Subject: Swivel unit for small grippers

Dear colleagues,

We make handling modules for assembly machines and sell them through dealers. Our range lacks a flat pneumatic swivel unit that turns a small gripper through 180 degrees and can also stop halfway. We expect to sell 600 a year. It sits at the upper end of our range: accuracy and service count for more than price, though price still matters.

The gripper and its part weigh up to 0.5 kg, with an inertia of 0.0006 kg m² about the axis and their centre of gravity up to 25 mm off it. The axis may lie level. Half a turn should take 0.3 s or less. We need 0.75 N m at 6 bar; supplies range from 4.5 to 8 bar. The output must bear 330 N along its axis, either way, and 3.4 N m of bending (100 N acting 34 mm ahead of the gripper face).

The end angles must not drift with pressure. Users must be able to adjust each of the three positions by 3 degrees from outside. Dealers should be able to renew whatever wears in braking without losing the end settings.

The gripper needs four separate air lines at up to 8 bar, and their hoses must not swing with it. Each end position needs a 24 V PNP signal on a three-pin M8 plug.

Without hoses and leads, the unit may be 160 mm long, 45 mm high and 65 mm deep, measured from the gripper face backwards. It may weigh 550 g.

Our bracket holds the back with two M5 screws 40 mm apart, centred by 7 mm sleeves, is open for 30 mm between them and ends 10 mm beyond them. The gripper has four M3 screws on an 18 mm circle, 5 mm centring sleeves at two opposite ones, and plain air holes on a 16 mm circle midway between the screws. Supply fittings are M5, gripper hoses 3 mm. The machine provides the valves and filtered air.

Kind regards,
Product management, handling modules

## Design

**What the gripper asks of the air**

Three load cases matter. The first is a full swing: 0.75 N m at 6 bar, after all friction. The second is the move to the middle with the axis level and only 4.5 bar: the tool's weight takes 0.5 × 9.81 × 0.025 = 0.12 N m. The third is landing. At 900 degrees a second (15.7 rad/s) the load carries ½ × 0.0006 × 15.7² = 0.07 J. I allow 0.1 J.

**Two racks in 45 mm of height**

A rotary vane is compact, but it seals along straight edges and corners, and it has no straight-moving part for a middle stop to push against. A single rack on the same pinion would need a bore of more than 18 mm. It would load the pinion from one side, and each end of its bore would have to hold both an end stop and a middle stop.

Two opposed racks avoid this. One end of the housing carries the two end stops, the other the middle stop. Two 14 mm bores, 22 mm apart with 2 mm of wall outside, make the housing 40 mm high.

The pinion has module 0.6 and 20 teeth, so its pitch radius is 6 mm and half a turn takes 18.85 mm of stroke. At 6 bar each piston gives 92 N, less 9 N of seal drag. Two racks give 2 × 83.4 × 6 × 0.98 = 980 N mm. The air feed-through takes 117 N mm, which leaves 0.86 N m. With the same pinion, 12 mm bores would leave only 0.58 N m.

Each of the two main ports feeds the left chamber of one bore and the right chamber of the other. The two crossing air lines run in opposite side walls of the housing, so they never meet.

**Stopping hard without hitting hard**

Rubber buffers would let the end angle follow the pressure. Instead each rack rests steel on steel against an M6 stop screw. A third of a turn moves the end by 3 degrees.

A bought hydraulic absorber inside the rack brakes the last 4.5 mm. At 8 bar it takes 2 × 123 N × 4.5 mm = 1.1 J from the drive, 0.1 J from the load's motion and, with the axis level, 0.09 J from its weight: 1.3 J against a rating of 1.5 J.

I size the teeth for 2.5 N m on one mesh, which is 417 N. The rack's teeth are 8.1 mm wide at their tips, so the bending stress in the pinion's teeth, with a form factor of 0.32, is about 417 / (8.1 × 0.6 × 0.32) = 270 MPa. Racks and pinion are therefore case-hardened 16MnCr5.

**A middle held by air**

A locking pin would hold the middle firmly, but it needs its own drive and has to find its hole. I use two stop pistons in line with the racks. Air on a third port drives both out by 10.5 mm until adjusters catch them, and their stems push the racks level.

Only one piston drives the move, against every seal. At 4.5 bar that is 69.3 N less 21.8 N of drag. At the pinion it makes 47.5 × 6 × 0.98 = 279 N mm, less 117 for the feed-through: 0.16 N m. A 0.4 mm orifice to each bore slows a piston that runs free.

**Four air lines through a turning shaft**

Ring channels in the flange's face would need large seals, and drag grows with the square of the diameter. At 20 mm, five seals would take 0.47 N m, over half the output. So the pinion has a 9.95 mm stem that turns in a block behind the housing, past four channels between five O-rings.

Four 2.05 mm passages run along the stem. Slanted holes in the flange lead them to O-ring seats in the tool face, so the gripper's own face can stay plain. The block's bore is 10.2 mm, so only the seals touch the stem.

**Bearings and the pressed-on flange**

Two sealed 6800 bearings sit on either side of the teeth, 20.2 mm apart between centres. The 100 N side load puts 100 × 65.7 / 20.2 = 325 N on the one by the flange and 225 N on the other. A push goes through the first bearing into a housing shoulder; a pull goes through the circlip into the second. A shim picked under the circlip sets the play.

A hob cannot run out against a 30 mm flange, so the flange is a separate piece of 42CrMo4, keyed and pressed on.

**Making 600 a year**

This volume pays for jigs but not for moulds or casting dies. The housing is sawn from an aluminium extrusion and milled. Covers, middle cylinder and switch holder are milled from bar, and the feed-through block is turned and milled. All are 6061-T6, hard anodised; in the bores this gives the seals a hard surface.

The housing's upper air crossings lie more than 25 mm from any mouth, so the housing is deburred thermally. Round pieces are turned.

The end pieces bear metal to metal. Their 0.5 mm gaskets lie in recesses 0.38 mm deep, so screw torque does not set the squeeze.

Seals, guide rings, bearings, absorbers, switches, fittings and fasteners are bought.

**Signals, leads and hoses**

Two M5 inductive switches point at the flange from the stop end, 24 degrees apart. Each sees its own steel cam, which slides in a groove in the flange's rim and clamps where the user sets it. Their 4 mm leads run off past the stop end to M8 plugs. The four gripper hoses push onto fixed nipples on the block.

**Assembly and service**

1. Each rack goes in from the left with its left seal only. It takes its right seal where it emerges and is drawn back, so no seal crosses the pinion's window.
2. The pinion enters from the gripper's side with flange and first bearing. The second bearing, shim and circlip follow, then the block.
3. Absorbers and stop covers close one end, the middle cylinder the other. Cams, switches, throttle and name plate come last.

To change an absorber, vent the unit, turn that rack to its stop and remove three M3 screws. The stop screw stays set in its cover. The absorber's circlip then lies 9 mm inside the open bore, and the rack stays in mesh.

**Check against the brief**

- Swing of 180 degrees with a middle stop, each position adjustable by 3 degrees: met. That is 0.31 mm, a third of a turn at the stop screws and 0.63 at the M3 adjusters.
- 0.75 N m at 6 bar: met by calculation, 0.86.
- Level axis at 4.5 bar: to be tested. I expect 0.16 N m to the middle against 0.12, a thin margin if seals stick. If it falls short, the stem needs rotary seals with less drag.
- 0.3 s: to be tested. I expect 0.25 s: 14.4 mm at 94 mm/s, then braking.
- 330 N axially: missed. One small bearing takes it all, and so light a type should bear only a quarter of its static rating of about 840 N, or 210 N; bearings made for thrust must replace it. A pull also hangs on the flange's press fit, to be tested. 3.4 N m of bending: to be tested with it.
- End angle independent of pressure: met by the steel stops; the 108 N added from 4.5 to 8 bar shorten the screw by under 0.001 mm.
- Four air lines at 8 bar: provided, with hoses that stand still; tightness to be tested on every unit.
- End signals: provided; switching points to be tested.
- Size: met, 141 × 40 × 58 mm of 160 × 45 × 65. Mass: met, about 460 g of 550.
- Bracket, gripper and fittings: met. The block's foot is 29 mm wide in the 30 mm opening, and the third supply port, which also faces the bracket's side, lies 37 mm beyond the nearer screw.
- Absorber change with settings kept: met.
- Price: not costed; quotes for 600 a year are due before release.

These weak spots stay open:

- The middle is not locked. It gives way to the main drive, will overshoot by a few degrees before it settles, and has no signal; spare threads take another switch holder. You must say whether it needs a lock.
- Before the unit leaves the middle, both main lines must be filled. Otherwise the load may land with an estimated 0.4 J at 8 bar, which with the drive's 1.1 J reaches or exceeds the absorber's 1.5 J. The machine's control must enforce this order.
- Only one throttle is fitted; the other line needs one from the machine.
- Without air nothing holds the gripper. If it must not sink, the supply lines need piloted check valves.
- The middle cylinder's gasket recesses break out of the narrow sides as slits 11 mm long, where only friction holds the gaskets. Their grip at 8 bar must be worked out.

design.py (build123d, millimetres) builds the pieces and their assembly, and ends with product, the parts list, where each made piece names the folder of its shop programs. Its other words: bodies: what moves as one, the first standing still; joins: how the copies of a body hold; joints: a tree, each at 0 in the pose drawn; after: joints that move first; flexible: thin and springy; stops: copies that meet at the end of a range; couples: gears, screws, belts and cables; followers: pushed along until they touch; cables: drawn only; order: each copy with the way it comes from, and how far; show: about six seconds of the product at work; stands: false if it is held, hung or bolted down; mounted: what a wall, door or bench holds; part_of: the larger machine; yearly: how many are made in a year; spec: the ratings, loads, sizes and flows of such a product; drives: what moves each axis; tools: tool points with their payload; tolerances: datums, sizes and fits that matter, by piece. Part 1 of 2:

FILE: design.py
"""Flat pneumatic swivel unit, size 14: two rack pistons, a middle stop and four air passages.

X runs along the pistons, Y along the pinion toward the tool flange, Z across the two bores.
"""
from math import acos, cos, degrees, pi, radians, sin, sqrt, tan
from typing import NamedTuple

from build123d import *


# ---------------------------------------------------------------- drive
BORE = 14
BORE_Z = 11                     # each bore from the pinion's axis
MODULE, TEETH, PRESSURE_ANGLE, BACKLASH = 0.6, 20, 20, 0.05
PITCH_R = MODULE * TEETH / 2
TIP_R, ROOT_R = PITCH_R + MODULE, PITCH_R - 1.25 * MODULE
MM_PER_DEGREE = radians(PITCH_R)
SWING = 180
HALF_STROKE = SWING / 2 * MM_PER_DEGREE
POSE = -32
BAR, MOST_BAR = 6, 8
PISTON_FORCE = BAR / 10 * pi * BORE**2 / 4      # 92 N
LIP_DRAG, LOADED_LIP_DRAG = 3, 6                # N on a greased piston seal, vented and under pressure
RING_DRAG, MESH_EFFICIENCY = 0.15, 0.98         # N a mm of O-ring at 12 % squeeze; of rack and pinion
LANDING_TORQUE = 2.5                            # N m while a shock absorber takes its rated energy
PLAY = 0.05                     # running and spigot fits, off the shaft
LEAD_IN = 0.3

# ---------------------------------------------------------------- housing, from the pinion's axis
THICK, WIDE, CORNER = 26, 40, 2
LEFT, RIGHT = -41, 33
FACE = THICK / 2
AXIS_Z = WIDE / 2
PLATE_L, PLATE_W, PLATE_T, PLATE_GAP = 44.5, 12, 0.5, 0.15
MOUNT_X, MOUNT_SEAT, MOUNT_SEAT_DEPTH = 20, 7, 2.5      # H7 seats for 7 mm centring sleeves
CAVITY = 14                     # room for the pinion
BEARING_BORE, BEARING_D, BEARING_W = 10, 19, 5          # 6800
FRONT_SEAT, BACK_SEAT = -7.2, 8                         # floors of the bearing seats
# Line A lies in the front wall, line B in the back wall: slot, stub, riser, main and slot
LINE_Y, RISER_X, STUB_D = 9.2, -15.2, 2
MAIN_Y, MAIN_Z, MAIN_D = 9.6, 12.3, 3.5                 # wide enough for a drill of 14 d
STUB_SLOT_W, STUB_SLOT_DEPTH, MAIN_SLOT_DEPTH = 2.5, 4, 2
# Covers and middle cylinder bear on the housing metal to metal; each gasket lies in a recess that sets its squeeze and leaves it room to spread
GASKET_T, GASKET_LOBE, COVER_GASKET_D, CYLINDER_GASKET_D = 0.5, 5.6, 16, 18
RECESS_DEPTH, RECESS_LOBE, COVER_RECESS_D = 0.38, 6, 17.2
GASKET_BAND, RECESS_BAND = 0.05, 0.02                   # plus or minus, on the precision-calendered sheet and on the recess's depth

# ---------------------------------------------------------------- stop covers, from their bore's axis
COVER_H = WIDE - 2 * BORE_Z
SCREW_Y, SCREW_Z = 10, 6                                # each head bears on its whole rim, just inside the chamfer
END_SCREWS = [(-SCREW_Y, SCREW_Z), (SCREW_Y, SCREW_Z), (SCREW_Y, -SCREW_Z)]
SCALLOP_R = 7.5
COVER_T, COVER_SEAT, BOSS_T = 6.2, 3.5, 9
COVER_SPIGOT = 1.9                                      # centres the cover in its bore
BOSS_Y, BOSS_Z, NUT_ROOM_R = -4.5, -0.7, 5.9
PORT_Y, PORT_Z = -8.5, -4.2
CROSS_X, CROSS_D, INLET_Y = -2.5, 2.45, -3.3            # from the port to the chamber
BALL_D, BALL_DEPTH = 2.5, 1.3
STOP_SCREW_L, STOP_WASHER_T = 30.5, 1.2
ANVIL_D, ANVIL_T, STOP_THREAD_FROM = 11, 2, 4           # the rack's steel face rests on it
STOP_KEY, STOP_KEY_DEPTH = 3, 3.5
BARB_LEAN, THROTTLE_SEAL_T = 22, 0.9

# ---------------------------------------------------------------- middle cylinder, from the housing's centre line
CYLINDER_L, CYLINDER_FOOT = 27.5, 8
FLUTE_R, FLUTE_Z = 6, -5.5      # room for a screw in front
CYLINDER_DEPTH = 23
CYLINDER_RECESS_D = 21          # opens as a slit in the narrow sides
PORT_C_X, PORT_C_Z = 24, 3.8
# The one port C feeds both bores by a drilling in the end wall. An orifice to each bore holds a stop piston
# that runs free to 0.45 m/s, and brakes the swing that pushes it back
LINK_Y, LINK_D, LINK_FEED_D, ORIFICE_Z, ORIFICE_D, ORIFICE_L = -3.4, 2, 1.5, 7, 0.4, 0.8
LINK_X = CYLINDER_DEPTH + ORIFICE_L + LINK_D / 2
BALL_SEAT_DEPTH = 3             # each orifice is drilled from the closed end, through a seat that a ball then closes
RELIEF_D, RELIEF_L, RAMP_ANGLE = 14.5, 1.5, 30          # the piston's seal passes the vent untouched, then meets a ramp
VENT_X, VENT_D = 5.15, 1.2

# ---------------------------------------------------------------- rack piston
RACK_D, RACK_LEFT, RACK_RIGHT = 13.8, -23.5, 21.5
RACK_GAPS, RACK_FLAT = 15, 15.3
RACK_PITCH_LINE = BORE_Z - PITCH_R
GUIDE_IN, GUIDE_W, GUIDE_GROOVE_W, GUIDE_ROOT = 4.5, 1.5, 1.6, 12       # so far in from each end
SEAL_IN, SEAL_W, SEAL_ROOT = 1.75, 1.9, 11                              # lip seal 14 x 11 x 1.6
LIP_SEAL_W, LIP_D = 1.6, 14.3
GUIDES_AT, SEALS_AT = ((RACK_LEFT + inward, RACK_RIGHT - inward) for inward in (GUIDE_IN, SEAL_IN))
ABSORBER_D, ABSORBER_L, ABSORBER_ROD_D, ABSORBER_STROKE = 6, 25, 2, 5
ABSORBER_HOLE, BRAKING_WAY = 6.1, 4.5                   # the rack meets the anvil before the absorber bottoms
RETAINER_BORE, RETAINER_ROOT, RETAINER_IN, RETAINER_T, RETAINER_GROOVE_W = 8, 8.4, 0.8, 0.8, 0.9        # DIN 472
ABSORBER_SHIM_T = 0.5
ABSORBER_NOSE = RACK_LEFT + RETAINER_IN + RETAINER_T + ABSORBER_SHIM_T
STOP_X = RACK_LEFT - HALF_STROKE

# ---------------------------------------------------------------- middle stop
MIDDLE_STROKE = 10.5            # drawn back, the cap keeps 0.75 from a rack whose stop is opened by 3 degrees
STEM_BORE, STEM_GUIDE_SEAT, STEM_GUIDE_L, STEM_GUIDE_SPIGOT = 8, 15, 4, 1.4
CORD, CORD_GROOVE_W = 1, 1.3                            # all O-rings of 1 mm cord
STILL_GLAND, RUNNING_GLAND = 0.8, 0.875                 # squeezed 20 % where nothing moves, 12 % where they slide
STEM_SEAL_AT = 2.1
CAP_HEAD, CAP_SHANK, CAP_THREAD, CAP_PITCH = 1.5, 6, 6, 0.5
CAP_RELIEF_D, CAP_RELIEF_W, CAP_KEY, CAP_KEY_DEPTH = 5.2, 1, 2.5, 2.5
STOP_PISTON_L = RIGHT + CYLINDER_DEPTH - RACK_RIGHT - MIDDLE_STROKE - CAP_HEAD
STOP_HEAD_L, STOP_TAIL_L, STOP_TAIL_D, STOP_SEAL_AT = 5, 1.8, 9, 4      # from the rear face
STOP_WALL, STOP_EYE = 2, 3.2
ADJUSTER_HEAD_D, ADJUSTER_HEAD_T, ADJUSTER_L, ADJUSTER_THREAD = 5, 2.5, 20.5, 9.5
ADJUSTER_KEY, ADJUSTER_KEY_DEPTH = 2, 1.3
ADJUSTER_SLOT_W, ADJUSTER_SLOT_DEPTH, ADJUSTER_WASHER_T = 0.5, 0.8, 1

# ---------------------------------------------------------------- pinion, flange and cams, along Y
STEM_END, TOOL_FACE = -35.5, 22
PINION_END = TOOL_FACE - 0.3                            # the tool bears on the flange alone
JOURNAL_D, SEAT_D = 9.95, 10.005                        # seals run on the one, bearings sit on the other
GEAR_FRONT = FRONT_SEAT + 0.3                           # clear of the front bearing, so that the shim under the circlip sets the play
SHIM_T, CLIP_T, CLIP_GROOVE_W, CLIP_ROOT = 0.3, 1, 1.1, 9.6     # DIN 471
CLIP_Y = FRONT_SEAT - BEARING_W - SHIM_T - CLIP_T
HUB_Y = BACK_SEAT + BEARING_W + SHIM_T
HUB_BORE, HUB_PRESS = 9.8, 0.025                        # the hob needs a run-out, so the flange is pressed on
KEY_W, KEY_L, KEY_DEPTH, KEY_Y = 2, 6, 1.2, 17          # DIN 6885
KEYWAY_TO = 5.9
PASSAGE_R, PASSAGE_CROSS_D = 2.7, 1.2
PASSAGE_ANGLES = (45, 135, 225, 315)
COVE_R, COVE_ROOT = 3, 9.5                              # sinks the edge of each cross hole under the seals that pass it
OUTLET_R, OUTLET_D, OUTLET_LEAN = 8, 1.5, 40            # from the tool face to the hub's bore
OUTLET_SEAT, OUTLET_DEPTH = 4.4, 0.8                    # grips an O-ring 2.5 x 1 by its outside
OUTLET_WAY_L = (OUTLET_R - HUB_BORE / 2) / sin(radians(OUTLET_LEAN))
OUTLET_Y = TOOL_FACE - OUTLET_DEPTH - OUTLET_WAY_L * cos(radians(OUTLET_LEAN))
FLANGE_D, FLANGE_BACK, HUB_D, RIM_CHAMFER = 30, 13.8, 14, 0.2
TOOL_CIRCLE, SLEEVE_D, SLEEVE_DEPTH = 18, 5, 2          # four M3, two with seats for the tool's centring sleeves
TRACK_Y, TRACK_W, TRACK_FLOOR_D = 18.8, 3.4, 24.6       # the groove in the rim
TRACK_BACK, TRACK_LIP = TRACK_Y - TRACK_W / 2, TRACK_Y + TRACK_W / 2
UNDERCUT_D, UNDERCUT_BACK, UNDERCUT_FRONT = 28, 16, 21.2        # it widens to a T under both edges
RING_BORE, RING_PRESS = 23, 0.06                        # no tool reaches both undercuts, so the rear edge is a ring of its own
GATE_ANGLE, GATE_W, GATE_R, GATE_FILLET = 250, 8, 12.2, 1.5     # a gap in the lip lets the cams in
CAM_W, CAM_R, CAM_BACK, CAM_FRONT = 6, 18, 16.1, 21.1
CAM_FOOT, CAM_NECK, CAM_SLOT_W, CAM_SCREW_L = 12.5, 3.3, 1.5, 5
CAM_SHOULDER = sqrt(UNDERCUT_D**2 - CAM_W**2) / 2

# ---------------------------------------------------------------- feed-through block, along Y
BLOCK_W, BLOCK_H, BLOCK_END, BLOCK_ROUND = 16, 20, -36, 24.5
FOOT_D, FOOT_T, FOOT_CHAMFER, FOOT_SCREW_X = 29, 2.5, 0.4, 11.8
BLOCK_BORE = 10.2                                       # only the seals touch the stem, even when the tool's load tilts it
BLOCK_SPIGOT, BLOCK_SPIGOT_PLAY, SPIGOT_LEAD_IN = 0.75, 0.02, 0.15
CLIP_ROOM_D, CLIP_ROOM_END, STEM_RAMP_L = 17, -13.8, 0.5
NIPPLE_X, NIPPLE_FIRST, NIPPLE_PITCH = 3, -16.4, 5
NIPPLES = [(NIPPLE_X * (-1) ** k, NIPPLE_FIRST - k * NIPPLE_PITCH) for k in range(4)]
CHANNEL_W, FEED_D = 1.6, 1.2
CHANNELS = [-17.2, *(y for x, y in NIPPLES[1:])]        # the first keeps clear of the circlip
FEEDS = [-17, *CHANNELS[1:]]
ROTARY_SEALS = [-15.25, *((a + b) / 2 for a, b in zip(CHANNELS, CHANNELS[1:])), CHANNELS[-1] - NIPPLE_PITCH / 2]
ROTARY_ROOT = JOURNAL_D + 2 * RUNNING_GLAND

# ---------------------------------------------------------------- end switches
SWITCH_Y, SWITCH_R, SWITCH_L = 17.4, CAM_R + 0.9, 20    # the switch reaches 1.5
SWITCH_SPREAD = 24                                      # both point at the axis from the stop end
CAM_SHORT = 7                   # each cam stops so far short of its switch's axis: its edge trips it 2 degrees before the stop
CAM_ANGLES = (CAM_SHORT, SWING - SWITCH_SPREAD - CAM_SHORT)     # one cam for each end
SPARE_LEAN = 13                 # threads toward the middle cylinder take a second holder, for a middle switch and a third, higher cam
HOLDER_R, HOLDER_L, HOLDER_H, HOLDER_FOOT = 24.5, 6, 8, 2.5
HOLDER_BOSS, HOLDER_SCREW_AT, HOLDER_END = 3.6, 6.5, 9.5        # outward from each switch's axis
HOLDER_FILLET, SWITCH_NUT = 5, 7
CABLE_D, PLUG_D = 4, 9

PITCHES = {2.5: 0.45, 3: 0.5, 5: 0.8, 6: 1}
POINT_ANGLE = 118


class Drilling(NamedTuple):
    """A hole from its mouth along a direction. Depths are to the end of the full diameter."""
    at: tuple
    along: tuple
    d: float
    depth: float
    thread: float = 0
    thread_depth: float = 0
    flat: bool = False


def tapped(at, along, thread, thread_depth, depth, pitch=None, flat=False):
    return Drilling(at, along, round(thread - (pitch or PITCHES[thread]), 2), depth, thread, thread_depth, flat)


def drill(holes):
    """Cuts the holes from the piece that is being built."""
    foot = (Align.CENTER, Align.CENTER, Align.MIN)
    for hole in holes:
        mouth = Plane(origin=hole.at, z_dir=hole.along)
        with Locations(mouth):
            Cylinder(hole.d / 2, hole.depth, align=foot, mode=Mode.SUBTRACT)
            if hole.thread:
                Cylinder(hole.thread / 2, hole.thread_depth, align=foot, mode=Mode.SUBTRACT)
        if not hole.flat:
            with Locations(mouth.offset(hole.depth)):
                Cone(hole.d / 2, 0, hole.d / 2 / tan(radians(POINT_ANGLE / 2)), align=foot, mode=Mode.SUBTRACT)


def half_section(points):
    """The sketch of a turned shape about Z, from (diameter, z) corners."""
    with BuildSketch(Plane.XZ) as sketch:
        Polygon(*[(d / 2, z) for d, z in points], align=None)
    return sketch.sketch


def band(inner, outer, middle, width):
    """The section of a groove or plain ring."""
    return half_section([(inner, middle - width / 2), (outer, middle - width / 2), (outer, middle + width / 2), (inner, middle + width / 2)])


def lead_in(at, along, d, size=LEAD_IN):
    """Chamfers the mouth of a bore."""
    with Locations(Plane(origin=at, z_dir=along)):
        Cone(d / 2 + size, d / 2, size, align=(Align.CENTER, Align.CENTER, Align.MIN), mode=Mode.SUBTRACT)


def ramp(length):
    """The growth in diameter of a lead-in for a seal."""
    return 2 * length * tan(radians(RAMP_ANGLE))


def polar(r, angle):
    return r * cos(radians(angle)), r * sin(radians(angle))


def beside_switch(r, out, side):
    """A point of the switch holder, seen from the pinion's axis: r along one switch, out away from the other."""
    return tuple(Vector(r, side * out).rotate(Axis.Z, side * SWITCH_SPREAD / 2))[:2]


# ================================================================ housing
PX, MX, PY, MY, PZ, MZ = (1, 0, 0), (-1, 0, 0), (0, 1, 0), (0, -1, 0), (0, 0, 1), (0, 0, -1)
SIDES = (-1, 1)
COVER_SCREWS = [(y, side * BORE_Z + z) for side in (1, -1) for y, z in END_SCREWS]
CYLINDER_SCREWS = [(side * y, side * (BORE_Z + z)) for side in (1, -1) for y, z in END_SCREWS]
HOLDER_PLANE, SPARE_PLANE = (Plane(origin=(0, FACE, 0), x_dir=Vector(way).rotate(Axis.Y, -lean), z_dir=PY) for way, lean in ((MX, SWITCH_SPREAD / 2), (PX, SPARE_LEAN)))
HOLDER_SCREWS, SPARE_THREADS = ([plane.from_local_coords(beside_switch(HOLDER_R, HOLDER_SCREW_AT, side)) for side in SIDES] for plane in (HOLDER_PLANE, SPARE_PLANE))
STUBS = [(-LINE_Y, BORE_Z), (LINE_Y, -BORE_Z)]          # lines A and B at the left end
MAINS = [(-MAIN_Y, -MAIN_Z), (MAIN_Y, MAIN_Z)]          # and at the right end
HOUSING_HOLES = [
    *(tapped((LEFT, y, z), PX, 3, 7.4, 8.9) for y, z in COVER_SCREWS),
    *(tapped((RIGHT, y, z), MX, 3, 6.9, 7.9) for y, z in CYLINDER_SCREWS),
    *(tapped((x, -FACE, 0), PY, 5, 10.5, 13) for x in (-MOUNT_X, MOUNT_X)),
    *(tapped((x, -FACE, 0), PY, 2.5, 6.3, 7.6) for x in (-FOOT_SCREW_X, FOOT_SCREW_X)),
    *(tapped(tuple(at), MY, 2.5, 4.2, 4.9) for at in HOLDER_SCREWS + SPARE_THREADS),
]
AIR_LINES = [
    *(Drilling((LEFT, y, z), PX, STUB_D, RISER_X - LEFT + 0.5) for y, z in STUBS),
    *(Drilling((RIGHT, y, z), MX, MAIN_D, RIGHT - RISER_X + 0.5) for y, z in MAINS),
    *(tapped((RISER_X, y, -AXIS_Z), PZ, 3, 4.2, AXIS_Z + top + 0.5) for y, top in ((-LINE_Y, BORE_Z), (LINE_Y, MAIN_Z))),
]


def section(high):
    """The outline of housing, covers and middle cylinder, as y and z."""
    with BuildSketch() as sketch:
        Rectangle(THICK, high)
        chamfer(sketch.vertices(), CORNER)
    return sketch.sketch


def recess_circles(d, lines):
    """A gasket's recess round each bore and the mouth of its air line, as y, z and diameter."""
    return [circle for y, z in lines for circle in ((0, BORE_Z if z > 0 else -BORE_Z, d), (y, z, RECESS_LOBE))]


COVER_RECESSES, CYLINDER_RECESSES = recess_circles(COVER_RECESS_D, STUBS), recess_circles(CYLINDER_RECESS_D, MAINS)


def make_housing():
    with BuildPart() as part:
        extrude(Plane.YZ.offset(LEFT) * section(WIDE), RIGHT - LEFT)
        for z in (BORE_Z, -BORE_Z):
            drill([Drilling((LEFT, 0, z), PX, BORE, RIGHT - LEFT, flat=True)])
            lead_in((LEFT + RECESS_DEPTH, 0, z), PX, BORE)
            lead_in((RIGHT, 0, z), MX, BORE)
        drill([Drilling((LEFT, y, z), PX, d, RECESS_DEPTH, flat=True) for y, z, d in COVER_RECESSES])
        drill([Drilling((0, -FACE, 0), PY, CAVITY, THICK, flat=True)])
        for y, along, depth in ((-FACE, PY, FACE + FRONT_SEAT), (FACE, MY, FACE - BACK_SEAT)):
            drill([Drilling((0, y, 0), along, BEARING_D, depth, flat=True)])
            lead_in((0, y, 0), along, BEARING_D, SPIGOT_LEAD_IN)
        for x in (-MOUNT_X, MOUNT_X):
            drill([Drilling((x, -FACE, 0), PY, MOUNT_SEAT, MOUNT_SEAT_DEPTH, flat=True)])
            lead_in((x, -FACE, 0), PY, MOUNT_SEAT)
        # slots under the gaskets join each air line to its chambers
        for x, depth, ends, width in ((LEFT, STUB_SLOT_DEPTH, STUBS, STUB_SLOT_W), (RIGHT, -MAIN_SLOT_DEPTH, MAINS, MAIN_D)):
            with BuildSketch(Plane.YZ.offset(x)):
                for y, z in ends:
                    SlotCenterPoint((y / 2, z), (y, z), width)
            extrude(amount=depth, mode=Mode.SUBTRACT)
        with BuildSketch(Plane.XY.offset(AXIS_Z)):
            SlotOverall(PLATE_L + 2 * PLATE_GAP, PLATE_W + 2 * PLATE_GAP)
        extrude(amount=-PLATE_T, mode=Mode.SUBTRACT)
        drill(HOUSING_HOLES + AIR_LINES)
    return part.part


def make_name_plate():
    with BuildPart() as part:
        with BuildSketch():
            SlotOverall(PLATE_L, PLATE_W)
        extrude(amount=PLATE_T)
    return part.part


# ================================================================ end pieces
COVER_SCALLOPS = [(y / SCREW_Y * FACE, z / SCREW_Z * COVER_H / 2, SCALLOP_R) for y, z in END_SCREWS]
CYLINDER_SCALLOPS = [*((y, z, SCALLOP_R) for y in (-FACE, FACE) for z in (-AXIS_Z, AXIS_Z)), (-FACE, FLUTE_Z, FLUTE_R), (FACE, -FLUTE_Z, FLUTE_R)]


def scallops(circles):
    with BuildSketch() as sketch:
        for y, z, r in circles:
            with Locations((y, z)):
                Circle(r)
    return sketch.sketch


def gasket_shape(d, y, z):
    """A ring round the bore, with a lobe over the slot of the air line at y, z."""
    with BuildSketch() as sketch:
        Circle(d / 2)
        with Locations((y, z)):
            Circle(GASKET_LOBE / 2)
            Rectangle(y / 2, GASKET_LOBE, align=(Align.MAX, Align.CENTER))
        Circle(BORE / 2, mode=Mode.SUBTRACT)
    return sketch.sketch


def make_cover_gasket():
    with BuildPart() as part:
        extrude(gasket_shape(COVER_GASKET_D, LINE_Y, 0), GASKET_T)
    return part.part


def make_cylinder_gasket():
    with BuildPart() as part:
        extrude(gasket_shape(CYLINDER_GASKET_D, MAIN_Y, MAIN_Z - BORE_Z), GASKET_T)
    return part.part


COVER_HOLES = [
    *(Drilling((0, y, z), MX, 3.4, COVER_SEAT, flat=True) for y, z in END_SCREWS),
    tapped((COVER_SPIGOT, 0, 0), MX, 6, COVER_SPIGOT + COVER_T, COVER_SPIGOT + COVER_T, flat=True),
    Drilling((COVER_SPIGOT, INLET_Y, PORT_Z), MX, 1.8, COVER_SPIGOT - CROSS_X),
    tapped((-BOSS_T, PORT_Y, PORT_Z), PX, 5, 4.8, 6.1),
    Drilling((CROSS_X, -FACE, PORT_Z), PY, CROSS_D, FACE + INLET_Y),
]


def port_boss():
    with BuildSketch() as sketch:
        add(section(COVER_H))
        with Locations((BOSS_Y, BOSS_Z)):
            Rectangle(THICK, COVER_H, align=Align.MAX, mode=Mode.INTERSECT)
        Circle(NUT_ROOM_R, mode=Mode.SUBTRACT)
    return sketch.sketch


def make_stop_cover():
    with BuildPart() as part:
        extrude(Plane.YZ * section(COVER_H), -COVER_T)
        extrude(Plane.YZ * port_boss(), BOSS_T, dir=MX)
        extrude(Plane.YZ.offset(-COVER_SEAT) * scallops(COVER_SCALLOPS), -BOSS_T, mode=Mode.SUBTRACT)
        with BuildSketch(Plane.YZ):
            Circle((BORE - PLAY) / 2)
        extrude(amount=COVER_SPIGOT)
        chamfer(part.faces().sort_by(Axis.X)[-1].edges(), LEAD_IN)
        drill(COVER_HOLES)
    return part.part


def stop_screw_outline():
    """From the anvil's face at z = 0 to the threaded end."""
    c = LEAD_IN
    return [(ANVIL_D - 2 * c, 0), (ANVIL_D, c), (ANVIL_D, ANVIL_T), (6, ANVIL_T), (6, STOP_SCREW_L - 2 * c), (6 - 4 * c, STOP_SCREW_L)]


STOP_KEY_HOLE = Drilling((0, 0, STOP_SCREW_L), MZ, STOP_KEY, STOP_KEY_DEPTH + 1)


def make_stop_screw():
    with BuildPart() as part:
        revolve(half_section([(0, 0), *stop_screw_outline(), (0, STOP_SCREW_L)]), Axis.Z)
        drill([STOP_KEY_HOLE])
        hexagon(STOP_SCREW_L - STOP_KEY_DEPTH, STOP_KEY, STOP_KEY_DEPTH, Mode.SUBTRACT)
    return part.part


CYLINDER_HOLES = [
    *(Drilling((0, y, z), PX, 3.4, CYLINDER_FOOT, flat=True) for y, z in CYLINDER_SCREWS),
    *(tapped((CYLINDER_L, 0, z), MX, 3, CYLINDER_L - CYLINDER_DEPTH, CYLINDER_L - CYLINDER_DEPTH, flat=True) for z in (BORE_Z, -BORE_Z)),
]
# The mouth of the link, and the way to each orifice
CYLINDER_BALL_SEATS = [Drilling((LINK_X, LINK_Y, -AXIS_Z), PZ, CROSS_D, BALL_SEAT_DEPTH),
                       *(Drilling((CYLINDER_L, LINK_Y, side * ORIFICE_Z), MX, CROSS_D, BALL_SEAT_DEPTH) for side in SIDES)]
CYLINDER_AIR = [
    *CYLINDER_BALL_SEATS,
    tapped((PORT_C_X, -FACE, PORT_C_Z), PY, 5, 5.5, 7),
    Drilling((PORT_C_X, -FACE + 7, PORT_C_Z), PY, LINK_FEED_D, 2.2),
    Drilling((LINK_X, LINK_Y, BALL_SEAT_DEPTH - AXIS_Z), PZ, LINK_D, AXIS_Z + ORIFICE_Z - BALL_SEAT_DEPTH - 0.5),
    *(Drilling((CYLINDER_L - BALL_SEAT_DEPTH, LINK_Y, side * ORIFICE_Z), MX, ORIFICE_D, CYLINDER_L - BALL_SEAT_DEPTH - CYLINDER_DEPTH + 0.2) for side in SIDES),
    *(Drilling((VENT_X, FACE, z), MY, VENT_D, FACE - BORE / 2 + 0.5) for z in (BORE_Z, -BORE_Z)),   # in front of each stop piston
]
GUIDE_END = RECESS_DEPTH + STEM_GUIDE_L
GUIDE_CONE = (STEM_GUIDE_SEAT - RELIEF_D) / 2           # the stem guide seats on it, and no square step meets the piston's seal
RELIEF_END = GUIDE_END + RELIEF_L


def make_middle_cylinder():
    bore = [(0, RECESS_DEPTH), (STEM_GUIDE_SEAT, RECESS_DEPTH), (STEM_GUIDE_SEAT, GUIDE_END - GUIDE_CONE), (RELIEF_D, GUIDE_END), (RELIEF_D, RELIEF_END),
            (BORE, RELIEF_END + (RELIEF_D - BORE) / ramp(1)), (BORE, CYLINDER_DEPTH), (0, CYLINDER_DEPTH)]
    with BuildPart() as part:
        extrude(Plane.YZ * section(WIDE), CYLINDER_L)
        extrude(Plane.YZ.offset(CYLINDER_FOOT) * scallops(CYLINDER_SCALLOPS), CYLINDER_L, mode=Mode.SUBTRACT)
        drill([Drilling((0, y, z), PX, d, RECESS_DEPTH, flat=True) for y, z, d in CYLINDER_RECESSES])
        for z in (BORE_Z, -BORE_Z):
            revolve(Plane.YZ.shift_origin((0, 0, z)) * half_section(bore), Axis((0, 0, z), PX), mode=Mode.SUBTRACT)
            lead_in((RECESS_DEPTH, 0, z), PX, STEM_GUIDE_SEAT)
        drill(CYLINDER_HOLES + CYLINDER_AIR)
    return part.part


# ================================================================ racks and middle stop
def rack_outline():
    c = LEAD_IN
    return [(RACK_D - 2 * c, RACK_LEFT), (RACK_D, RACK_LEFT + c), (RACK_D, RACK_RIGHT - c), (RACK_D - 2 * c, RACK_RIGHT)]


RACK_GROOVES = [*((SEAL_ROOT, at, SEAL_W) for at in SEALS_AT), *((GUIDE_ROOT, at, GUIDE_GROOVE_W) for at in GUIDES_AT)]
ABSORBER_HOLES = [Drilling((0, 0, RACK_LEFT), PZ, d, end - RACK_LEFT, flat=True) for d, end in ((ABSORBER_HOLE, ABSORBER_NOSE + ABSORBER_L), (RETAINER_BORE, ABSORBER_NOSE + 0.2))]
RETAINER_GROOVE = (RETAINER_ROOT, RACK_LEFT + RETAINER_IN + RETAINER_GROOVE_W / 2, RETAINER_GROOVE_W)


def make_rack_piston():
    """Along Z, its teeth toward X."""
    slope, half_gap = tan(radians(PRESSURE_ANGLE)), pi * MODULE / 4 + BACKLASH / 4
    flanks = [(RACK_PITCH_LINE + h * MODULE, half_gap + h * MODULE * slope) for h in (-1.25, 1)]
    with BuildPart() as part:
        revolve(half_section([(0, RACK_LEFT), *rack_outline(), (0, RACK_RIGHT)]), Axis.Z)
        for root, at, width in RACK_GROOVES:
            revolve(band(root, BORE, at, width), Axis.Z, mode=Mode.SUBTRACT)
        with BuildSketch(Plane.XZ):
            with Locations((RACK_PITCH_LINE + MODULE, 0)):
                Rectangle(BORE, 2 * RACK_FLAT, align=(Align.MIN, Align.CENTER))
            with GridLocations(0, pi * MODULE, 1, RACK_GAPS):
                Polygon(*[(x, -w) for x, w in flanks], *flanks[::-1], align=None)
        extrude(amount=BORE, both=True, mode=Mode.SUBTRACT)
        drill(ABSORBER_HOLES)
        revolve(band(ABSORBER_HOLE, *RETAINER_GROOVE), Axis.Z, mode=Mode.SUBTRACT)
        lead_in((0, 0, RACK_LEFT), PZ, RETAINER_BORE)
    return part.part


def stem_guide_outline():
    spigot, body, c = BORE - PLAY, STEM_GUIDE_SEAT - PLAY, LEAD_IN
    return [(spigot - 2 * c, -STEM_GUIDE_SPIGOT), (spigot, c - STEM_GUIDE_SPIGOT), (spigot, 0), (body, 0), (body, STEM_GUIDE_L - (body - RELIEF_D) / 2), (RELIEF_D, STEM_GUIDE_L)]


GUIDE_OUTER_ROOT, GUIDE_INNER_ROOT = STEM_GUIDE_SEAT - 2 * STILL_GLAND, STEM_BORE - PLAY + 2 * RUNNING_GLAND


def make_stem_guide():
    with BuildPart() as part:
        revolve(half_section([(STEM_BORE, -STEM_GUIDE_SPIGOT), *stem_guide_outline(), (STEM_BORE, STEM_GUIDE_L)]), Axis.Z)
        revolve(band(GUIDE_OUTER_ROOT, STEM_GUIDE_SEAT, STEM_SEAL_AT, CORD_GROOVE_W), Axis.Z, mode=Mode.SUBTRACT)
        revolve(band(STEM_BORE - 1, GUIDE_INNER_ROOT, STEM_SEAL_AT, CORD_GROOVE_W), Axis.Z, mode=Mode.SUBTRACT)
        lead_in((0, 0, STEM_GUIDE_L), MZ, STEM_BORE)
    return part.part


def stop_piston_outline():
    """From the stem's end at z = 0 to the rear face."""
    stem, head, c = STEM_BORE - PLAY, BORE - PLAY, LEAD_IN
    rear = STOP_PISTON_L - STOP_TAIL_L
    front = rear - STOP_HEAD_L
    return [(stem - 0.2, 0), (stem, 0.2), (stem, front), (head - 2 * c, front), (head, front + c), (head, rear - c), (head - 2 * c, rear), (STOP_TAIL_D, rear), (STOP_TAIL_D, STOP_PISTON_L)]


STOP_HOLLOW = tapped((0, 0, 0), PZ, CAP_THREAD, CAP_SHANK + 1, STOP_PISTON_L - STOP_WALL, CAP_PITCH, flat=True)


def make_stop_piston():
    with BuildPart() as part:
        revolve(half_section([(STOP_EYE, 0), *stop_piston_outline(), (STOP_EYE, STOP_PISTON_L)]), Axis.Z)
        revolve(band(SEAL_ROOT, BORE, STOP_PISTON_L - STOP_SEAL_AT, SEAL_W), Axis.Z, mode=Mode.SUBTRACT)
        drill([STOP_HOLLOW])
    return part.part


def thrust_cap_outline():
    head, c = STEM_BORE - 0.2, LEAD_IN
    return [(head - 2 * c, -CAP_HEAD), (head, c - CAP_HEAD), (head, 0), (CAP_THREAD, 0), (CAP_THREAD, CAP_SHANK - c), (CAP_THREAD - 2 * c, CAP_SHANK)]


CAP_KEY_HOLE = Drilling((0, 0, -CAP_HEAD), PZ, CAP_KEY, CAP_KEY_DEPTH + 1)


def make_thrust_cap():
    with BuildPart() as part:
        revolve(half_section([(0, -CAP_HEAD), *thrust_cap_outline(), (0, CAP_SHANK)]), Axis.Z)
        revolve(band(CAP_RELIEF_D, STEM_BORE, CAP_RELIEF_W / 2, CAP_RELIEF_W), Axis.Z, mode=Mode.SUBTRACT)
        drill([CAP_KEY_HOLE])
        hexagon(-CAP_HEAD, CAP_KEY, CAP_KEY_DEPTH, Mode.SUBTRACT)
    return part.part


def adjuster_outline():
    """The head ends the stop piston's stroke. It is screwed in by its socket, and set from outside by its slot."""
    return [(ADJUSTER_HEAD_D, -ADJUSTER_HEAD_T), (ADJUSTER_HEAD_D, 0), (3, 0), (3, ADJUSTER_L - LEAD_IN), (3 - 2 * LEAD_IN, ADJUSTER_L)]


ADJUSTER_KEY_HOLE = Drilling((0, 0, -ADJUSTER_HEAD_T), PZ, ADJUSTER_KEY, ADJUSTER_KEY_DEPTH + 0.3)


def make_middle_adjuster():
    with BuildPart() as part:
        revolve(half_section([(0, -ADJUSTER_HEAD_T), *adjuster_outline(), (0, ADJUSTER_L)]), Axis.Z)
        with Locations((0, 0, ADJUSTER_L)):
            Box(ADJUSTER_HEAD_D, ADJUSTER_SLOT_W, 2 * ADJUSTER_SLOT_DEPTH, mode=Mode.SUBTRACT)
        drill([ADJUSTER_KEY_HOLE])
        hexagon(-ADJUSTER_HEAD_T, ADJUSTER_KEY, ADJUSTER_KEY_DEPTH, Mode.SUBTRACT)
    return part.part


# ================================================================ output: about Z, the key toward X
def pinion_outline():
    hub = HUB_BORE + HUB_PRESS
    return [(JOURNAL_D - 0.6, STEM_END), (JOURNAL_D, STEM_END + 0.6), (JOURNAL_D, CLIP_Y), (SEAT_D, CLIP_Y + CLIP_GROOVE_W), (SEAT_D, GEAR_FRONT),
            (2 * TIP_R - 0.6, GEAR_FRONT), (2 * TIP_R, GEAR_FRONT + 0.3), (2 * TIP_R, BACK_SEAT - 0.3), (2 * TIP_R - 0.6, BACK_SEAT),
            (SEAT_D, BACK_SEAT), (SEAT_D, HUB_Y - SHIM_T), (hub, HUB_Y), (hub, PINION_END - 0.2), (hub - 0.4, PINION_END)]


def tooth_gaps():
    base_r = PITCH_R * cos(radians(PRESSURE_ANGLE))
    involute = lambda a: tan(a) - a
    at_pitch = pi / (2 * TEETH) + BACKLASH / (4 * PITCH_R)
    half_gap = lambda r: degrees(at_pitch - involute(radians(PRESSURE_ANGLE)) + involute(acos(min(base_r / r, 1))))
    radii = [base_r + (TIP_R + 0.1 - base_r) * k / 4 for k in range(5)]
    with BuildSketch(mode=Mode.PRIVATE) as gap:
        with BuildLine():
            flanks = [Spline([polar(r, side * half_gap(r)) for r in radii]) for side in (1, -1)]
            Polyline(flanks[0] @ 0, polar(ROOT_R, half_gap(base_r)), polar(ROOT_R, -half_gap(base_r)), flanks[1] @ 0)
            Line(flanks[0] @ 1, flanks[1] @ 1)
        make_face()
    with BuildSketch() as sketch:
        with PolarLocations(0, TEETH, start_angle=180 / TEETH):
            add(gap.sketch)
    return sketch.sketch


# Each passage is drilled and plugged from both ends; one cross hole meets its channel in the block, the other its outlet in the flange
PASSAGE_DEPTH = (PINION_END - STEM_END) / 2 + 0.05
PINION_HOLES = [hole for angle, channel in zip(PASSAGE_ANGLES, CHANNELS) for hole in (
    *(tapped((*polar(PASSAGE_R, angle), end), along, 2.5, 3.25, PASSAGE_DEPTH) for end, along in ((STEM_END, PZ), (PINION_END, MZ))),
    *(Drilling((*polar(BEARING_BORE / 2, angle), y), (*polar(-1, angle), 0), PASSAGE_CROSS_D, BEARING_BORE / 2 - PASSAGE_R) for y in (channel, OUTLET_Y)))]


def make_pinion():
    with BuildPart() as part:
        revolve(half_section([(0, STEM_END), *pinion_outline(), (0, PINION_END)]), Axis.Z)
        extrude(Plane.XY.offset(GEAR_FRONT) * tooth_gaps(), BACK_SEAT - GEAR_FRONT, dir=PZ, mode=Mode.SUBTRACT)
        revolve(band(CLIP_ROOT, 2 * ROOT_R, CLIP_Y + CLIP_GROOVE_W / 2, CLIP_GROOVE_W), Axis.Z, mode=Mode.SUBTRACT)
        with Locations(*[(0, 0, y) for y in CHANNELS]):
            Torus(COVE_ROOT / 2 + COVE_R, COVE_R, mode=Mode.SUBTRACT)
        with BuildSketch(Plane.YZ.offset(HUB_BORE / 2 - KEY_DEPTH)):
            with Locations((0, KEY_Y)):
                SlotOverall(KEY_L, KEY_W, rotation=90)
        extrude(amount=KEY_W, mode=Mode.SUBTRACT)
        drill(PINION_HOLES)
    return part.part


def flange_outline():
    seat, c = RING_BORE + RING_PRESS, LEAD_IN
    return [(HUB_D, HUB_Y), (HUB_D, FLANGE_BACK), (seat - 2 * c, FLANGE_BACK), (seat, FLANGE_BACK + c), (seat, UNDERCUT_BACK), (TRACK_FLOOR_D, UNDERCUT_BACK),
            (TRACK_FLOOR_D, TRACK_LIP), (FLANGE_D, TRACK_LIP), (FLANGE_D, TOOL_FACE - RIM_CHAMFER), (FLANGE_D - 2 * RIM_CHAMFER, TOOL_FACE)]


SLEEVES = [polar(TOOL_CIRCLE / 2, angle) for angle in (90, 270)]
FLANGE_HOLES = [tapped((*polar(TOOL_CIRCLE / 2, angle), TOOL_FACE), MZ, 3, TOOL_FACE - FLANGE_BACK, TOOL_FACE - FLANGE_BACK, flat=True) for angle in (0, 90, 180, 270)]
OUTLETS = [polar(OUTLET_R, angle) for angle in PASSAGE_ANGLES]
OUTLET_WAYS = [Vector(MZ).rotate(Axis.Y, OUTLET_LEAN).rotate(Axis.Z, angle) for angle in PASSAGE_ANGLES]
OUTLET_HOLES = [Drilling(tuple(Vector(x, y, TOOL_FACE - OUTLET_DEPTH) - way * OUTLET_D / 2), tuple(way), OUTLET_D, OUTLET_WAY_L + 1.5 * OUTLET_D)
                for (x, y), way in zip(OUTLETS, OUTLET_WAYS)]


def gate():
    with BuildSketch() as sketch:
        with Locations(Rot(0, 0, GATE_ANGLE) * Pos(GATE_R, 0)):
            RectangleRounded(GATE_W, GATE_W, GATE_FILLET, align=(Align.MIN, Align.CENTER))
    return sketch.sketch


def make_flange():
    with BuildPart() as part:
        revolve(half_section([(HUB_BORE, HUB_Y), *flange_outline(), (HUB_BORE, TOOL_FACE)]), Axis.Z)
        revolve(band(TRACK_FLOOR_D, UNDERCUT_D, (TRACK_Y + UNDERCUT_FRONT) / 2, UNDERCUT_FRONT - TRACK_Y), Axis.Z, mode=Mode.SUBTRACT)
        extrude(Plane.XY.offset(TRACK_LIP - 0.2) * gate(), TRACK_W, dir=PZ, mode=Mode.SUBTRACT)
        lead_in((0, 0, HUB_Y), PZ, HUB_BORE)
        with Locations((0, 0, HUB_Y)):
            Box(KEYWAY_TO, KEY_W, TOOL_FACE, align=(Align.MIN, Align.CENTER, Align.MIN), mode=Mode.SUBTRACT)
        drill([Drilling((x, y, TOOL_FACE), MZ, SLEEVE_D, SLEEVE_DEPTH, flat=True) for x, y in SLEEVES])
        drill([Drilling((x, y, TOOL_FACE), MZ, OUTLET_SEAT, OUTLET_DEPTH, flat=True) for x, y in OUTLETS])
        drill(FLANGE_HOLES + OUTLET_HOLES)
    return part.part


def cam_ring_outline():
    return [(FLANGE_D - 2 * LEAD_IN, FLANGE_BACK), (FLANGE_D, FLANGE_BACK + LEAD_IN), (FLANGE_D, TRACK_BACK)]


def cam_ring_bore():
    return [(UNDERCUT_D, TRACK_BACK), (UNDERCUT_D, UNDERCUT_BACK), (RING_BORE + 2 * LEAD_IN, UNDERCUT_BACK), (RING_BORE, UNDERCUT_BACK - LEAD_IN), (RING_BORE, FLANGE_BACK)]


def make_cam_ring():
    with BuildPart() as part:
        revolve(half_section([*cam_ring_outline(), *cam_ring_bore()]), Axis.Z)
    return part.part


CAM_HOLES = [tapped((CAM_FOOT, 0, TRACK_Y), PX, 2.5, CAM_R - CAM_FOOT, CAM_R - CAM_FOOT, flat=True)]


def make_cam():
    """Its set screw bears on the track's floor and lifts its foot against both undercuts."""
    with BuildPart() as part:
        with BuildSketch(Plane.XZ):
            with Locations((CAM_FOOT, CAM_BACK)):
                Rectangle(CAM_R - CAM_FOOT, CAM_FRONT - CAM_BACK, align=Align.MIN)
            with Locations(*[(CAM_SHOULDER, TRACK_Y + side * CAM_NECK) for side in SIDES]):
                Rectangle(CAM_SLOT_W, CAM_NECK, align=(Align.MIN, Align.CENTER), mode=Mode.SUBTRACT)
        extrude(amount=CAM_W / 2, both=True)
        drill(CAM_HOLES)
    return part.part


# ================================================================ feed-through block: about Z, the nipples toward X
def block_outline():
    spigot, foot, c = BEARING_D - BLOCK_SPIGOT_PLAY, -FACE - FOOT_T, SPIGOT_LEAD_IN
    return [(BLOCK_ROUND, BLOCK_END), (BLOCK_ROUND, foot), (FOOT_D - 2 * FOOT_CHAMFER, foot), (FOOT_D, foot + FOOT_CHAMFER), (FOOT_D, -FACE),
            (spigot, -FACE), (spigot, BLOCK_SPIGOT - FACE - c), (spigot - 2 * c, BLOCK_SPIGOT - FACE)]


def block_mouth():
    """The circlip's room, and the ramp by which the stem comes in."""
    return [(CLIP_ROOM_D, BLOCK_SPIGOT - FACE), (CLIP_ROOM_D, CLIP_ROOM_END), (BLOCK_BORE + ramp(STEM_RAMP_L), CLIP_ROOM_END), (BLOCK_BORE, CLIP_ROOM_END - STEM_RAMP_L)]


BLOCK_GROOVES = [*((y, CORD_GROOVE_W) for y in ROTARY_SEALS), *((y, CHANNEL_W) for y in CHANNELS)]
BLOCK_HOLES = [
    *(Drilling((0, x, -FACE), MZ, 2.9, FOOT_T, flat=True) for x in (-FOOT_SCREW_X, FOOT_SCREW_X)),
    *(tapped((BLOCK_H / 2, x, y), MX, 3, 3, 3.75, flat=True) for x, y in NIPPLES),
    *(Drilling((BLOCK_H / 2 - 3.5, x, y), MX, FEED_D, 2.4) for (x, _), y in zip(NIPPLES, FEEDS)),
]


def make_feed_through_block():
    with BuildPart() as part:
        revolve(half_section([(BLOCK_BORE, BLOCK_END), *block_outline(), *block_mouth()]), Axis.Z)
        Box(BLOCK_H, 2 * FOOT_D, -2 * BLOCK_END, mode=Mode.INTERSECT)
        with BuildSketch(Plane.XY.offset(BLOCK_END)):
            Rectangle(2 * FOOT_D, 2 * FOOT_D)
            Rectangle(2 * FOOT_D, BLOCK_W, mode=Mode.SUBTRACT)
        extrude(amount=-BLOCK_END - FACE - FOOT_T, mode=Mode.SUBTRACT)
        for y, width in BLOCK_GROOVES:
            revolve(band(BLOCK_BORE - 1, ROTARY_ROOT, y, width), Axis.Z, mode=Mode.SUBTRACT)
        lead_in((0, 0, BLOCK_END), PZ, BLOCK_BORE, 0.4)
        drill(BLOCK_HOLES)
    return part.part


# ================================================================ switch holder: about the pinion's axis, its foot on z = 0
def holder_plan(out):
    """Square to each switch, and reaching so far beyond it."""
    near, far = HOLDER_R - HOLDER_L / 2, HOLDER_R + HOLDER_L / 2
    middle = lambda r: (r / cos(radians(SWITCH_SPREAD / 2)), 0)
    with BuildSketch() as sketch:
        Polygon(beside_switch(near, out, -1), beside_switch(far, out, -1), middle(far), beside_switch(far, out, 1), beside_switch(near, out, 1), middle(near), align=None)
        fillet(sketch.vertices().sort_by_distance((*middle(near), 0))[0], HOLDER_FILLET)
    return sketch.sketch


HOLDER_HOLES = [hole for side in SIDES for hole in (
    tapped((*beside_switch(HOLDER_R + HOLDER_L / 2, 0, side), SWITCH_Y - FACE), (*beside_switch(-1, 0, side), 0), 5, HOLDER_L, HOLDER_L, pitch=0.5, flat=True),
    Drilling((*beside_switch(HOLDER_R, HOLDER_SCREW_AT, side), HOLDER_FOOT), MZ, 2.9, HOLDER_FOOT, flat=True))]


def make_switch_holder():
    with BuildPart() as part:
        extrude(holder_plan(HOLDER_END), HOLDER_FOOT, dir=PZ)
        extrude(holder_plan(HOLDER_BOSS), HOLDER_H, dir=PZ)
        drill(HOLDER_HOLES)
    return part.part


# ================================================================ bought parts
def make_ring(inner, outer, high):
    with BuildPart() as part:
        revolve(band(inner, outer, high / 2, high), Axis.Z)
    return part.part


def make_o_ring(bore, cord):
    with BuildPart() as part:
        Torus((bore + cord) / 2, cord / 2)
    return part.part


def hexagon(z, flats, high, mode=Mode.ADD):
    with BuildPart(mode=Mode.PRIVATE) as prism:
        with BuildSketch(Plane.XY.offset(z)):
            RegularPolygon(flats / 2, 6, major_radius=False)
        extrude(amount=high)
        if mode == Mode.ADD:
            c = flats / 16
            revolve(half_section([(0, z), (flats, z), (1.2 * flats, z + c), (1.2 * flats, z + high - c), (flats, z + high), (0, z + high)]), Axis.Z, mode=Mode.INTERSECT)
    add(prism.part, mode=mode)


def make_cap_screw(d, length):
    head, key = {2.5: (4.5, 2), 3: (5.5, 2.5)}[d]
    with BuildPart() as part:
        revolve(half_section([(0, -length), (d - 0.6, -length), (d, 0.3 - length), (d, 0), (head, 0), (head, d - 0.25), (head - 0.5, d), (0, d)]), Axis.Z)
        hexagon(0.45 * d, key, d, Mode.SUBTRACT)
    return part.part


def make_set_screw(d, length):
    with BuildPart() as part:
        revolve(half_section([(0, -length), (0.78 * d, -length), (d, 0.11 * d - length), (d, 0), (0, 0)]), Axis.Z)
        hexagon(-min(0.4 * length, 0.6 * d), d / 2, d, Mode.SUBTRACT)
    return part.part


def make_thin_nut(d):
    with BuildPart() as part:
        hexagon(0, {3: 5.5, 5: SWITCH_NUT, 6: 10}[d], d / 2)
        Cylinder(d / 2, 2 * d, mode=Mode.SUBTRACT)
    return part.part


def make_ball():
    with BuildPart() as part:
        Sphere(BALL_D / 2)
    return part.part


def make_lip_seal():
    """Unsqueezed, its lips toward Z."""
    root, heel, back, front = SEAL_ROOT, RACK_D - 0.2, -LIP_SEAL_W / 2, LIP_SEAL_W / 2
    with BuildPart() as part:
        revolve(half_section([(root, back), (heel, back), (heel, -0.2), (LIP_D, front - 0.2), (heel, front), (root + 1.6, 0), (root + 0.8, front), (root - 0.2, front), (root, -0.2)]), Axis.Z)
    return part.part


def make_absorber():
    """Its nose at z = 0."""
    with BuildPart() as part:
        revolve(half_section([(0, 0), (ABSORBER_D, 0), (ABSORBER_D, ABSORBER_L - LEAD_IN), (ABSORBER_D - 2 * LEAD_IN, ABSORBER_L), (0, ABSORBER_L)]), Axis.Z)
        drill([Drilling((0, 0, 0), PZ, ABSORBER_ROD_D + PLAY, ABSORBER_L / 2 + ABSORBER_STROKE, flat=True)])
    return part.part


def make_absorber_rod():
    tip, c = RACK_LEFT - BRAKING_WAY - ABSORBER_NOSE, 0.2
    with BuildPart() as part:
        revolve(half_section([(0, tip), (ABSORBER_ROD_D - 2 * c, tip), (ABSORBER_ROD_D, tip + c), (ABSORBER_ROD_D, ABSORBER_L / 2), (0, ABSORBER_L / 2)]), Axis.Z)
    return part.part

def make_absorber_circlip():
    with BuildPart() as part:
        with BuildSketch():
            Circle(RETAINER_ROOT / 2)
            with Locations((0.2, 0)):
                Circle(3.3, mode=Mode.SUBTRACT)
            with Locations((2.6, 1.4), (2.6, -1.4)):
                Circle(1)
                Circle(0.5, mode=Mode.SUBTRACT)
            Rectangle(RETAINER_BORE, 1, align=(Align.MIN, Align.CENTER), mode=Mode.SUBTRACT)
        extrude(amount=RETAINER_T)
    return part.part


def make_guide_ring():
    with BuildPart() as part:
        revolve(band(GUIDE_ROOT, BORE - PLAY, 0, GUIDE_W), Axis.Z)
        Box(BORE, 0.6, BORE, align=(Align.MIN, Align.CENTER, Align.CENTER), mode=Mode.SUBTRACT)
    return part.part


def make_key():
    with BuildPart() as part:
        with BuildSketch(Plane.YZ):
            SlotOverall(KEY_L, KEY_W, rotation=90)
        extrude(amount=KEY_W)
    return part.part


def make_circlip():
    with BuildPart() as part:
        with BuildSketch():
            with Locations((-0.4, 0)):
                Circle(6.2)
            with Locations((6.2, 1.9), (6.2, -1.9)):
                Circle(1.5)
                Circle(0.75, mode=Mode.SUBTRACT)
            Circle(CLIP_ROOT / 2, mode=Mode.SUBTRACT)
            Rectangle(BEARING_BORE, 1.2, align=(Align.MIN, Align.CENTER), mode=Mode.SUBTRACT)
        extrude(amount=CLIP_T)
    return part.part


def make_nipple():
    with BuildPart() as part:
        revolve(half_section([(0, -2.2), (3, -2.2), (3, 0), (4.4, 0), (4.4, 0.5), (3.4, 0.5), (3.4, 2.3), (2.7, 2.7), (2.7, 6), (3.2, 6.3), (2.9, 8.9), (0, 8.9)]), Axis.Z)
        hexagon(0.5, 4.5, 1.5)
        Cylinder(0.75, 20, mode=Mode.SUBTRACT)
    return part.part


def make_throttle():
    """Its M5 stud points to -Z, its hose socket to X."""
    body_at, body_w, body_l, socket_end = 10.3, 8, 10.4, 13
    with BuildPart() as part:
        with Locations((0, 0, body_at)):
            Box(body_w, body_w, body_l)
            Sphere(6.4, mode=Mode.INTERSECT)
        revolve(half_section([(0, -3.5), (5, -3.5), (5, THROTTLE_SEAL_T), (6, THROTTLE_SEAL_T), (6, 19.2), (3.2, 19.2), (3.2, 23.2), (0, 23.2)]), Axis.Z)
        hexagon(2.3, 8, 2.5)
        for d, z, high, grooves in ((8, 20.2, 2, 36), (6, 22.8, 4.1, 22)):       # lock nut and knob
            revolve(half_section([(0, z), (d - 0.6, z), (d, z + 0.3), (d, z + high - 0.3), (d - 0.6, z + high), (0, z + high)]), Axis.Z)
            with BuildSketch(Plane.XY.offset(z)):
                with PolarLocations(d / 2, grooves):
                    Rectangle(0.35, 0.35, rotation=45)
            extrude(amount=high, mode=Mode.SUBTRACT)
        socket = [(0, 0), (7.9, 0), (7.9, 4), (7.3, 4.15), (7, 4.5), (7, 4.9), (6.2, 5.4), (6.2, 7.5), (5.6, 11), (4.4, 11), (4.4, 11.7), (5.2, 11.7), (5.2, socket_end - 0.3), (4.6, socket_end), (0, socket_end)]
        revolve(Plane.YZ.shift_origin((0, 0, body_at)) * half_section(socket), Axis((0, 0, body_at), PX))
        drill([Drilling((socket_end, 0, body_at), MX, 3.1, socket_end), Drilling((0, 0, -3.5), PZ, 2, 3.5 + body_at)])
    return part.part


def make_switch():
    with BuildPart() as part:
        revolve(half_section([(0, 0), (4.4, 0), (5, 0.3), (5, SWITCH_L - 3), (4.4, SWITCH_L - 3), (4.4, SWITCH_L), (0, SWITCH_L)]), Axis.Z)
    return part.part


def make_plug():
    with BuildPart() as part:
        revolve(half_section([(0, 0), (5, 0), (6.5, 8), (PLUG_D, 10), (PLUG_D, 24), (8, 24), (8, 30), (5.5, 30), (5.5, 25), (0, 25)]), Axis.Z)
        with Locations((1.7, 0, 27), (-1.7, 0, 27), (0, 1.7, 27)):
            Cylinder(0.5, 5)
    return part.part


# ================================================================ places
def facing(at, along, x_dir=None):
    """Puts a piece's Z along a direction."""
    return Plane(origin=at, z_dir=along, x_dir=x_dir).location


UPPER, LOWER = AXIS_Z + BORE_Z, AXIS_Z - BORE_Z
GASKET_X = [x + (RECESS_DEPTH - GASKET_T) / 2 for x in (LEFT, RIGHT)]
RACK_SHIFT = POSE * MM_PER_DEGREE
AXIS = facing((0, 0, AXIS_Z), PY, PZ)
OUTPUT = AXIS * Rot(0, 0, POSE)
RACKS = [facing((RACK_SHIFT, 0, UPPER), PX, MZ), facing((-RACK_SHIFT, 0, LOWER), PX, PZ)]
COVERS = [Pos(LEFT, 0, z) for z in (UPPER, LOWER)]
CYLINDERS = [facing((RIGHT, 0, z), PX, PY) for z in (UPPER, LOWER)]
STEM_GUIDES = [place * Pos(0, 0, RECESS_DEPTH) for place in CYLINDERS]
STOP_PISTONS = [place * Pos(0, 0, CYLINDER_DEPTH - STOP_PISTON_L) for place in CYLINDERS]
CAMS = [OUTPUT * Rot(0, 0, angle) for angle in CAM_ANGLES]
BALLS = [*(place * Pos(CROSS_X, BALL_DEPTH - FACE, PORT_Z) for place in COVERS),
         *(Pos(RIGHT, 0, AXIS_Z) * Pos(Vector(seat.at) + Vector(seat.along) * BALL_DEPTH) for seat in CYLINDER_BALL_SEATS)]
SWITCH_WAYS = [Vector(MX).rotate(Axis.Y, -angle) for angle in (0, SWITCH_SPREAD)]
SWITCHES = [facing(Vector(0, SWITCH_Y, AXIS_Z) + way * SWITCH_R, way, way.cross(Vector(PY))) for way in SWITCH_WAYS]
LEADS = [["frame", (place * Pos(0, 0, SWITCH_L)).position, way] for place, way in zip(SWITCHES, SWITCH_WAYS)]
THROTTLE = facing((LEFT - BOSS_T, PORT_Y, UPPER + PORT_Z), MX, (0, *polar(1, 90 - BARB_LEAN)))
MARKER_FROM, MARKER_TO = Vector(-54, 18.8, 20), Vector(-72.6, 11.5, 15)
MARKER_WAY = (MARKER_TO - MARKER_FROM).normalized()
PLUG_WAY = Vector(*polar(1, 224), 0)
PLUGS = [(-99, -9, PLUG_D / 2), (-98, -22, PLUG_D / 2)]        # M8, three pins

if __name__ == "__main__":
    cover_gasket, cylinder_gasket, stop_cover, cam = make_cover_gasket(), make_cylinder_gasket(), make_stop_cover(), make_cam()
    rack_piston, stem_guide, stop_piston = make_rack_piston(), make_stem_guide(), make_stop_piston()
    thrust_cap, adjuster = make_thrust_cap(), make_middle_adjuster()
    # the O-rings are drawn at the mean diameter that they take in their grooves
    stem_seal, rotary_seal = (make_o_ring(d + RUNNING_GLAND - CORD, CORD) for d in (STEM_BORE - PLAY, JOURNAL_D))
    guide_seal, outlet_seal = make_o_ring(13.2, CORD), make_o_ring(2.5, CORD)
    piston_seal, guide_ring, cam_screw = make_lip_seal(), make_guide_ring(), make_set_screw(2.5, CAM_SCREW_L)
    absorber, absorber_rod, absorber_circlip = make_absorber(), make_absorber_rod(), make_absorber_circlip()
    absorber_shim = make_ring(3, RETAINER_BORE - 0.1, ABSORBER_SHIM_T)
    inner_ring, outer_ring = make_ring(BEARING_BORE, 12.9, BEARING_W), make_ring(13.4, BEARING_D, BEARING_W)
    shim = make_ring(10.05, 13, SHIM_T)
    cover_screw, cylinder_screw = make_cap_screw(3, 10), make_cap_screw(3, 14)
    block_screw, holder_screw = make_cap_screw(2.5, 8), make_cap_screw(2.5, 6)
    stop_screw, line_plug, passage_plug = make_stop_screw(), make_set_screw(3, 3), make_set_screw(2.5, 2.5)
    stop_washer, adjuster_washer = make_ring(6, 11, STOP_WASHER_T), make_ring(3, 6, ADJUSTER_WASHER_T)
    stop_nut, adjuster_nut, switch_nut = make_thin_nut(6), make_thin_nut(3), make_thin_nut(5)
    ball, nipple, switch, plug = make_ball(), make_nipple(), make_switch(), make_plug()
    assembly = Compound(children=[
        Pos(0, 0, AXIS_Z) * make_housing(),  # Housing-1
        Pos(0, 0, WIDE - PLATE_T) * make_name_plate(),  # Name plate-1
        *[facing((RISER_X, y, 0.3), MZ) * line_plug for y, z in STUBS],  # Line plug
        *[facing((GASKET_X[0], 0, z), PX, way) * cover_gasket for z, way in ((UPPER, MY), (LOWER, PY))],  # Cover gasket
        *[facing((GASKET_X[1], 0, z), PX, way) * cylinder_gasket for z, way in ((UPPER, PY), (LOWER, MY))],  # Cylinder gasket
        *[place * stop_cover for place in COVERS],  # Stop cover
        *[place * ball for place in BALLS],  # Sealing ball
        *[facing((LEFT - COVER_SEAT, y, AXIS_Z + z), MX) * cover_screw for y, z in COVER_SCREWS],  # Cover screw
        *[facing((STOP_X, 0, z), MX) * stop_screw for z in (UPPER, LOWER)],  # Stop screw
        *[place * facing((-COVER_T, 0, 0), MX) * stop_washer for place in COVERS],  # Stop washer
        *[place * facing((-COVER_T - STOP_WASHER_T, 0, 0), MX, PY) * stop_nut for place in COVERS],  # Stop nut
        THROTTLE * make_throttle(),  # Throttle-1
        THROTTLE * make_ring(5, 6.8, THROTTLE_SEAL_T),  # Throttle seal-1
        *[place * rack_piston for place in RACKS],  # Rack piston
        *[place * facing((0, 0, at), way) * piston_seal for place in RACKS for at, way in zip(SEALS_AT, (MZ, PZ))],  # Rack seal
        *[place * Pos(0, 0, at) * guide_ring for place in RACKS for at in GUIDES_AT],  # Guide ring
        *[place * Pos(0, 0, ABSORBER_NOSE) * absorber for place in RACKS],  # Shock absorber
        *[place * Pos(0, 0, ABSORBER_NOSE) * absorber_rod for place in RACKS],  # Absorber rod
        *[place * Pos(0, 0, ABSORBER_NOSE - ABSORBER_SHIM_T) * absorber_shim for place in RACKS],  # Absorber shim
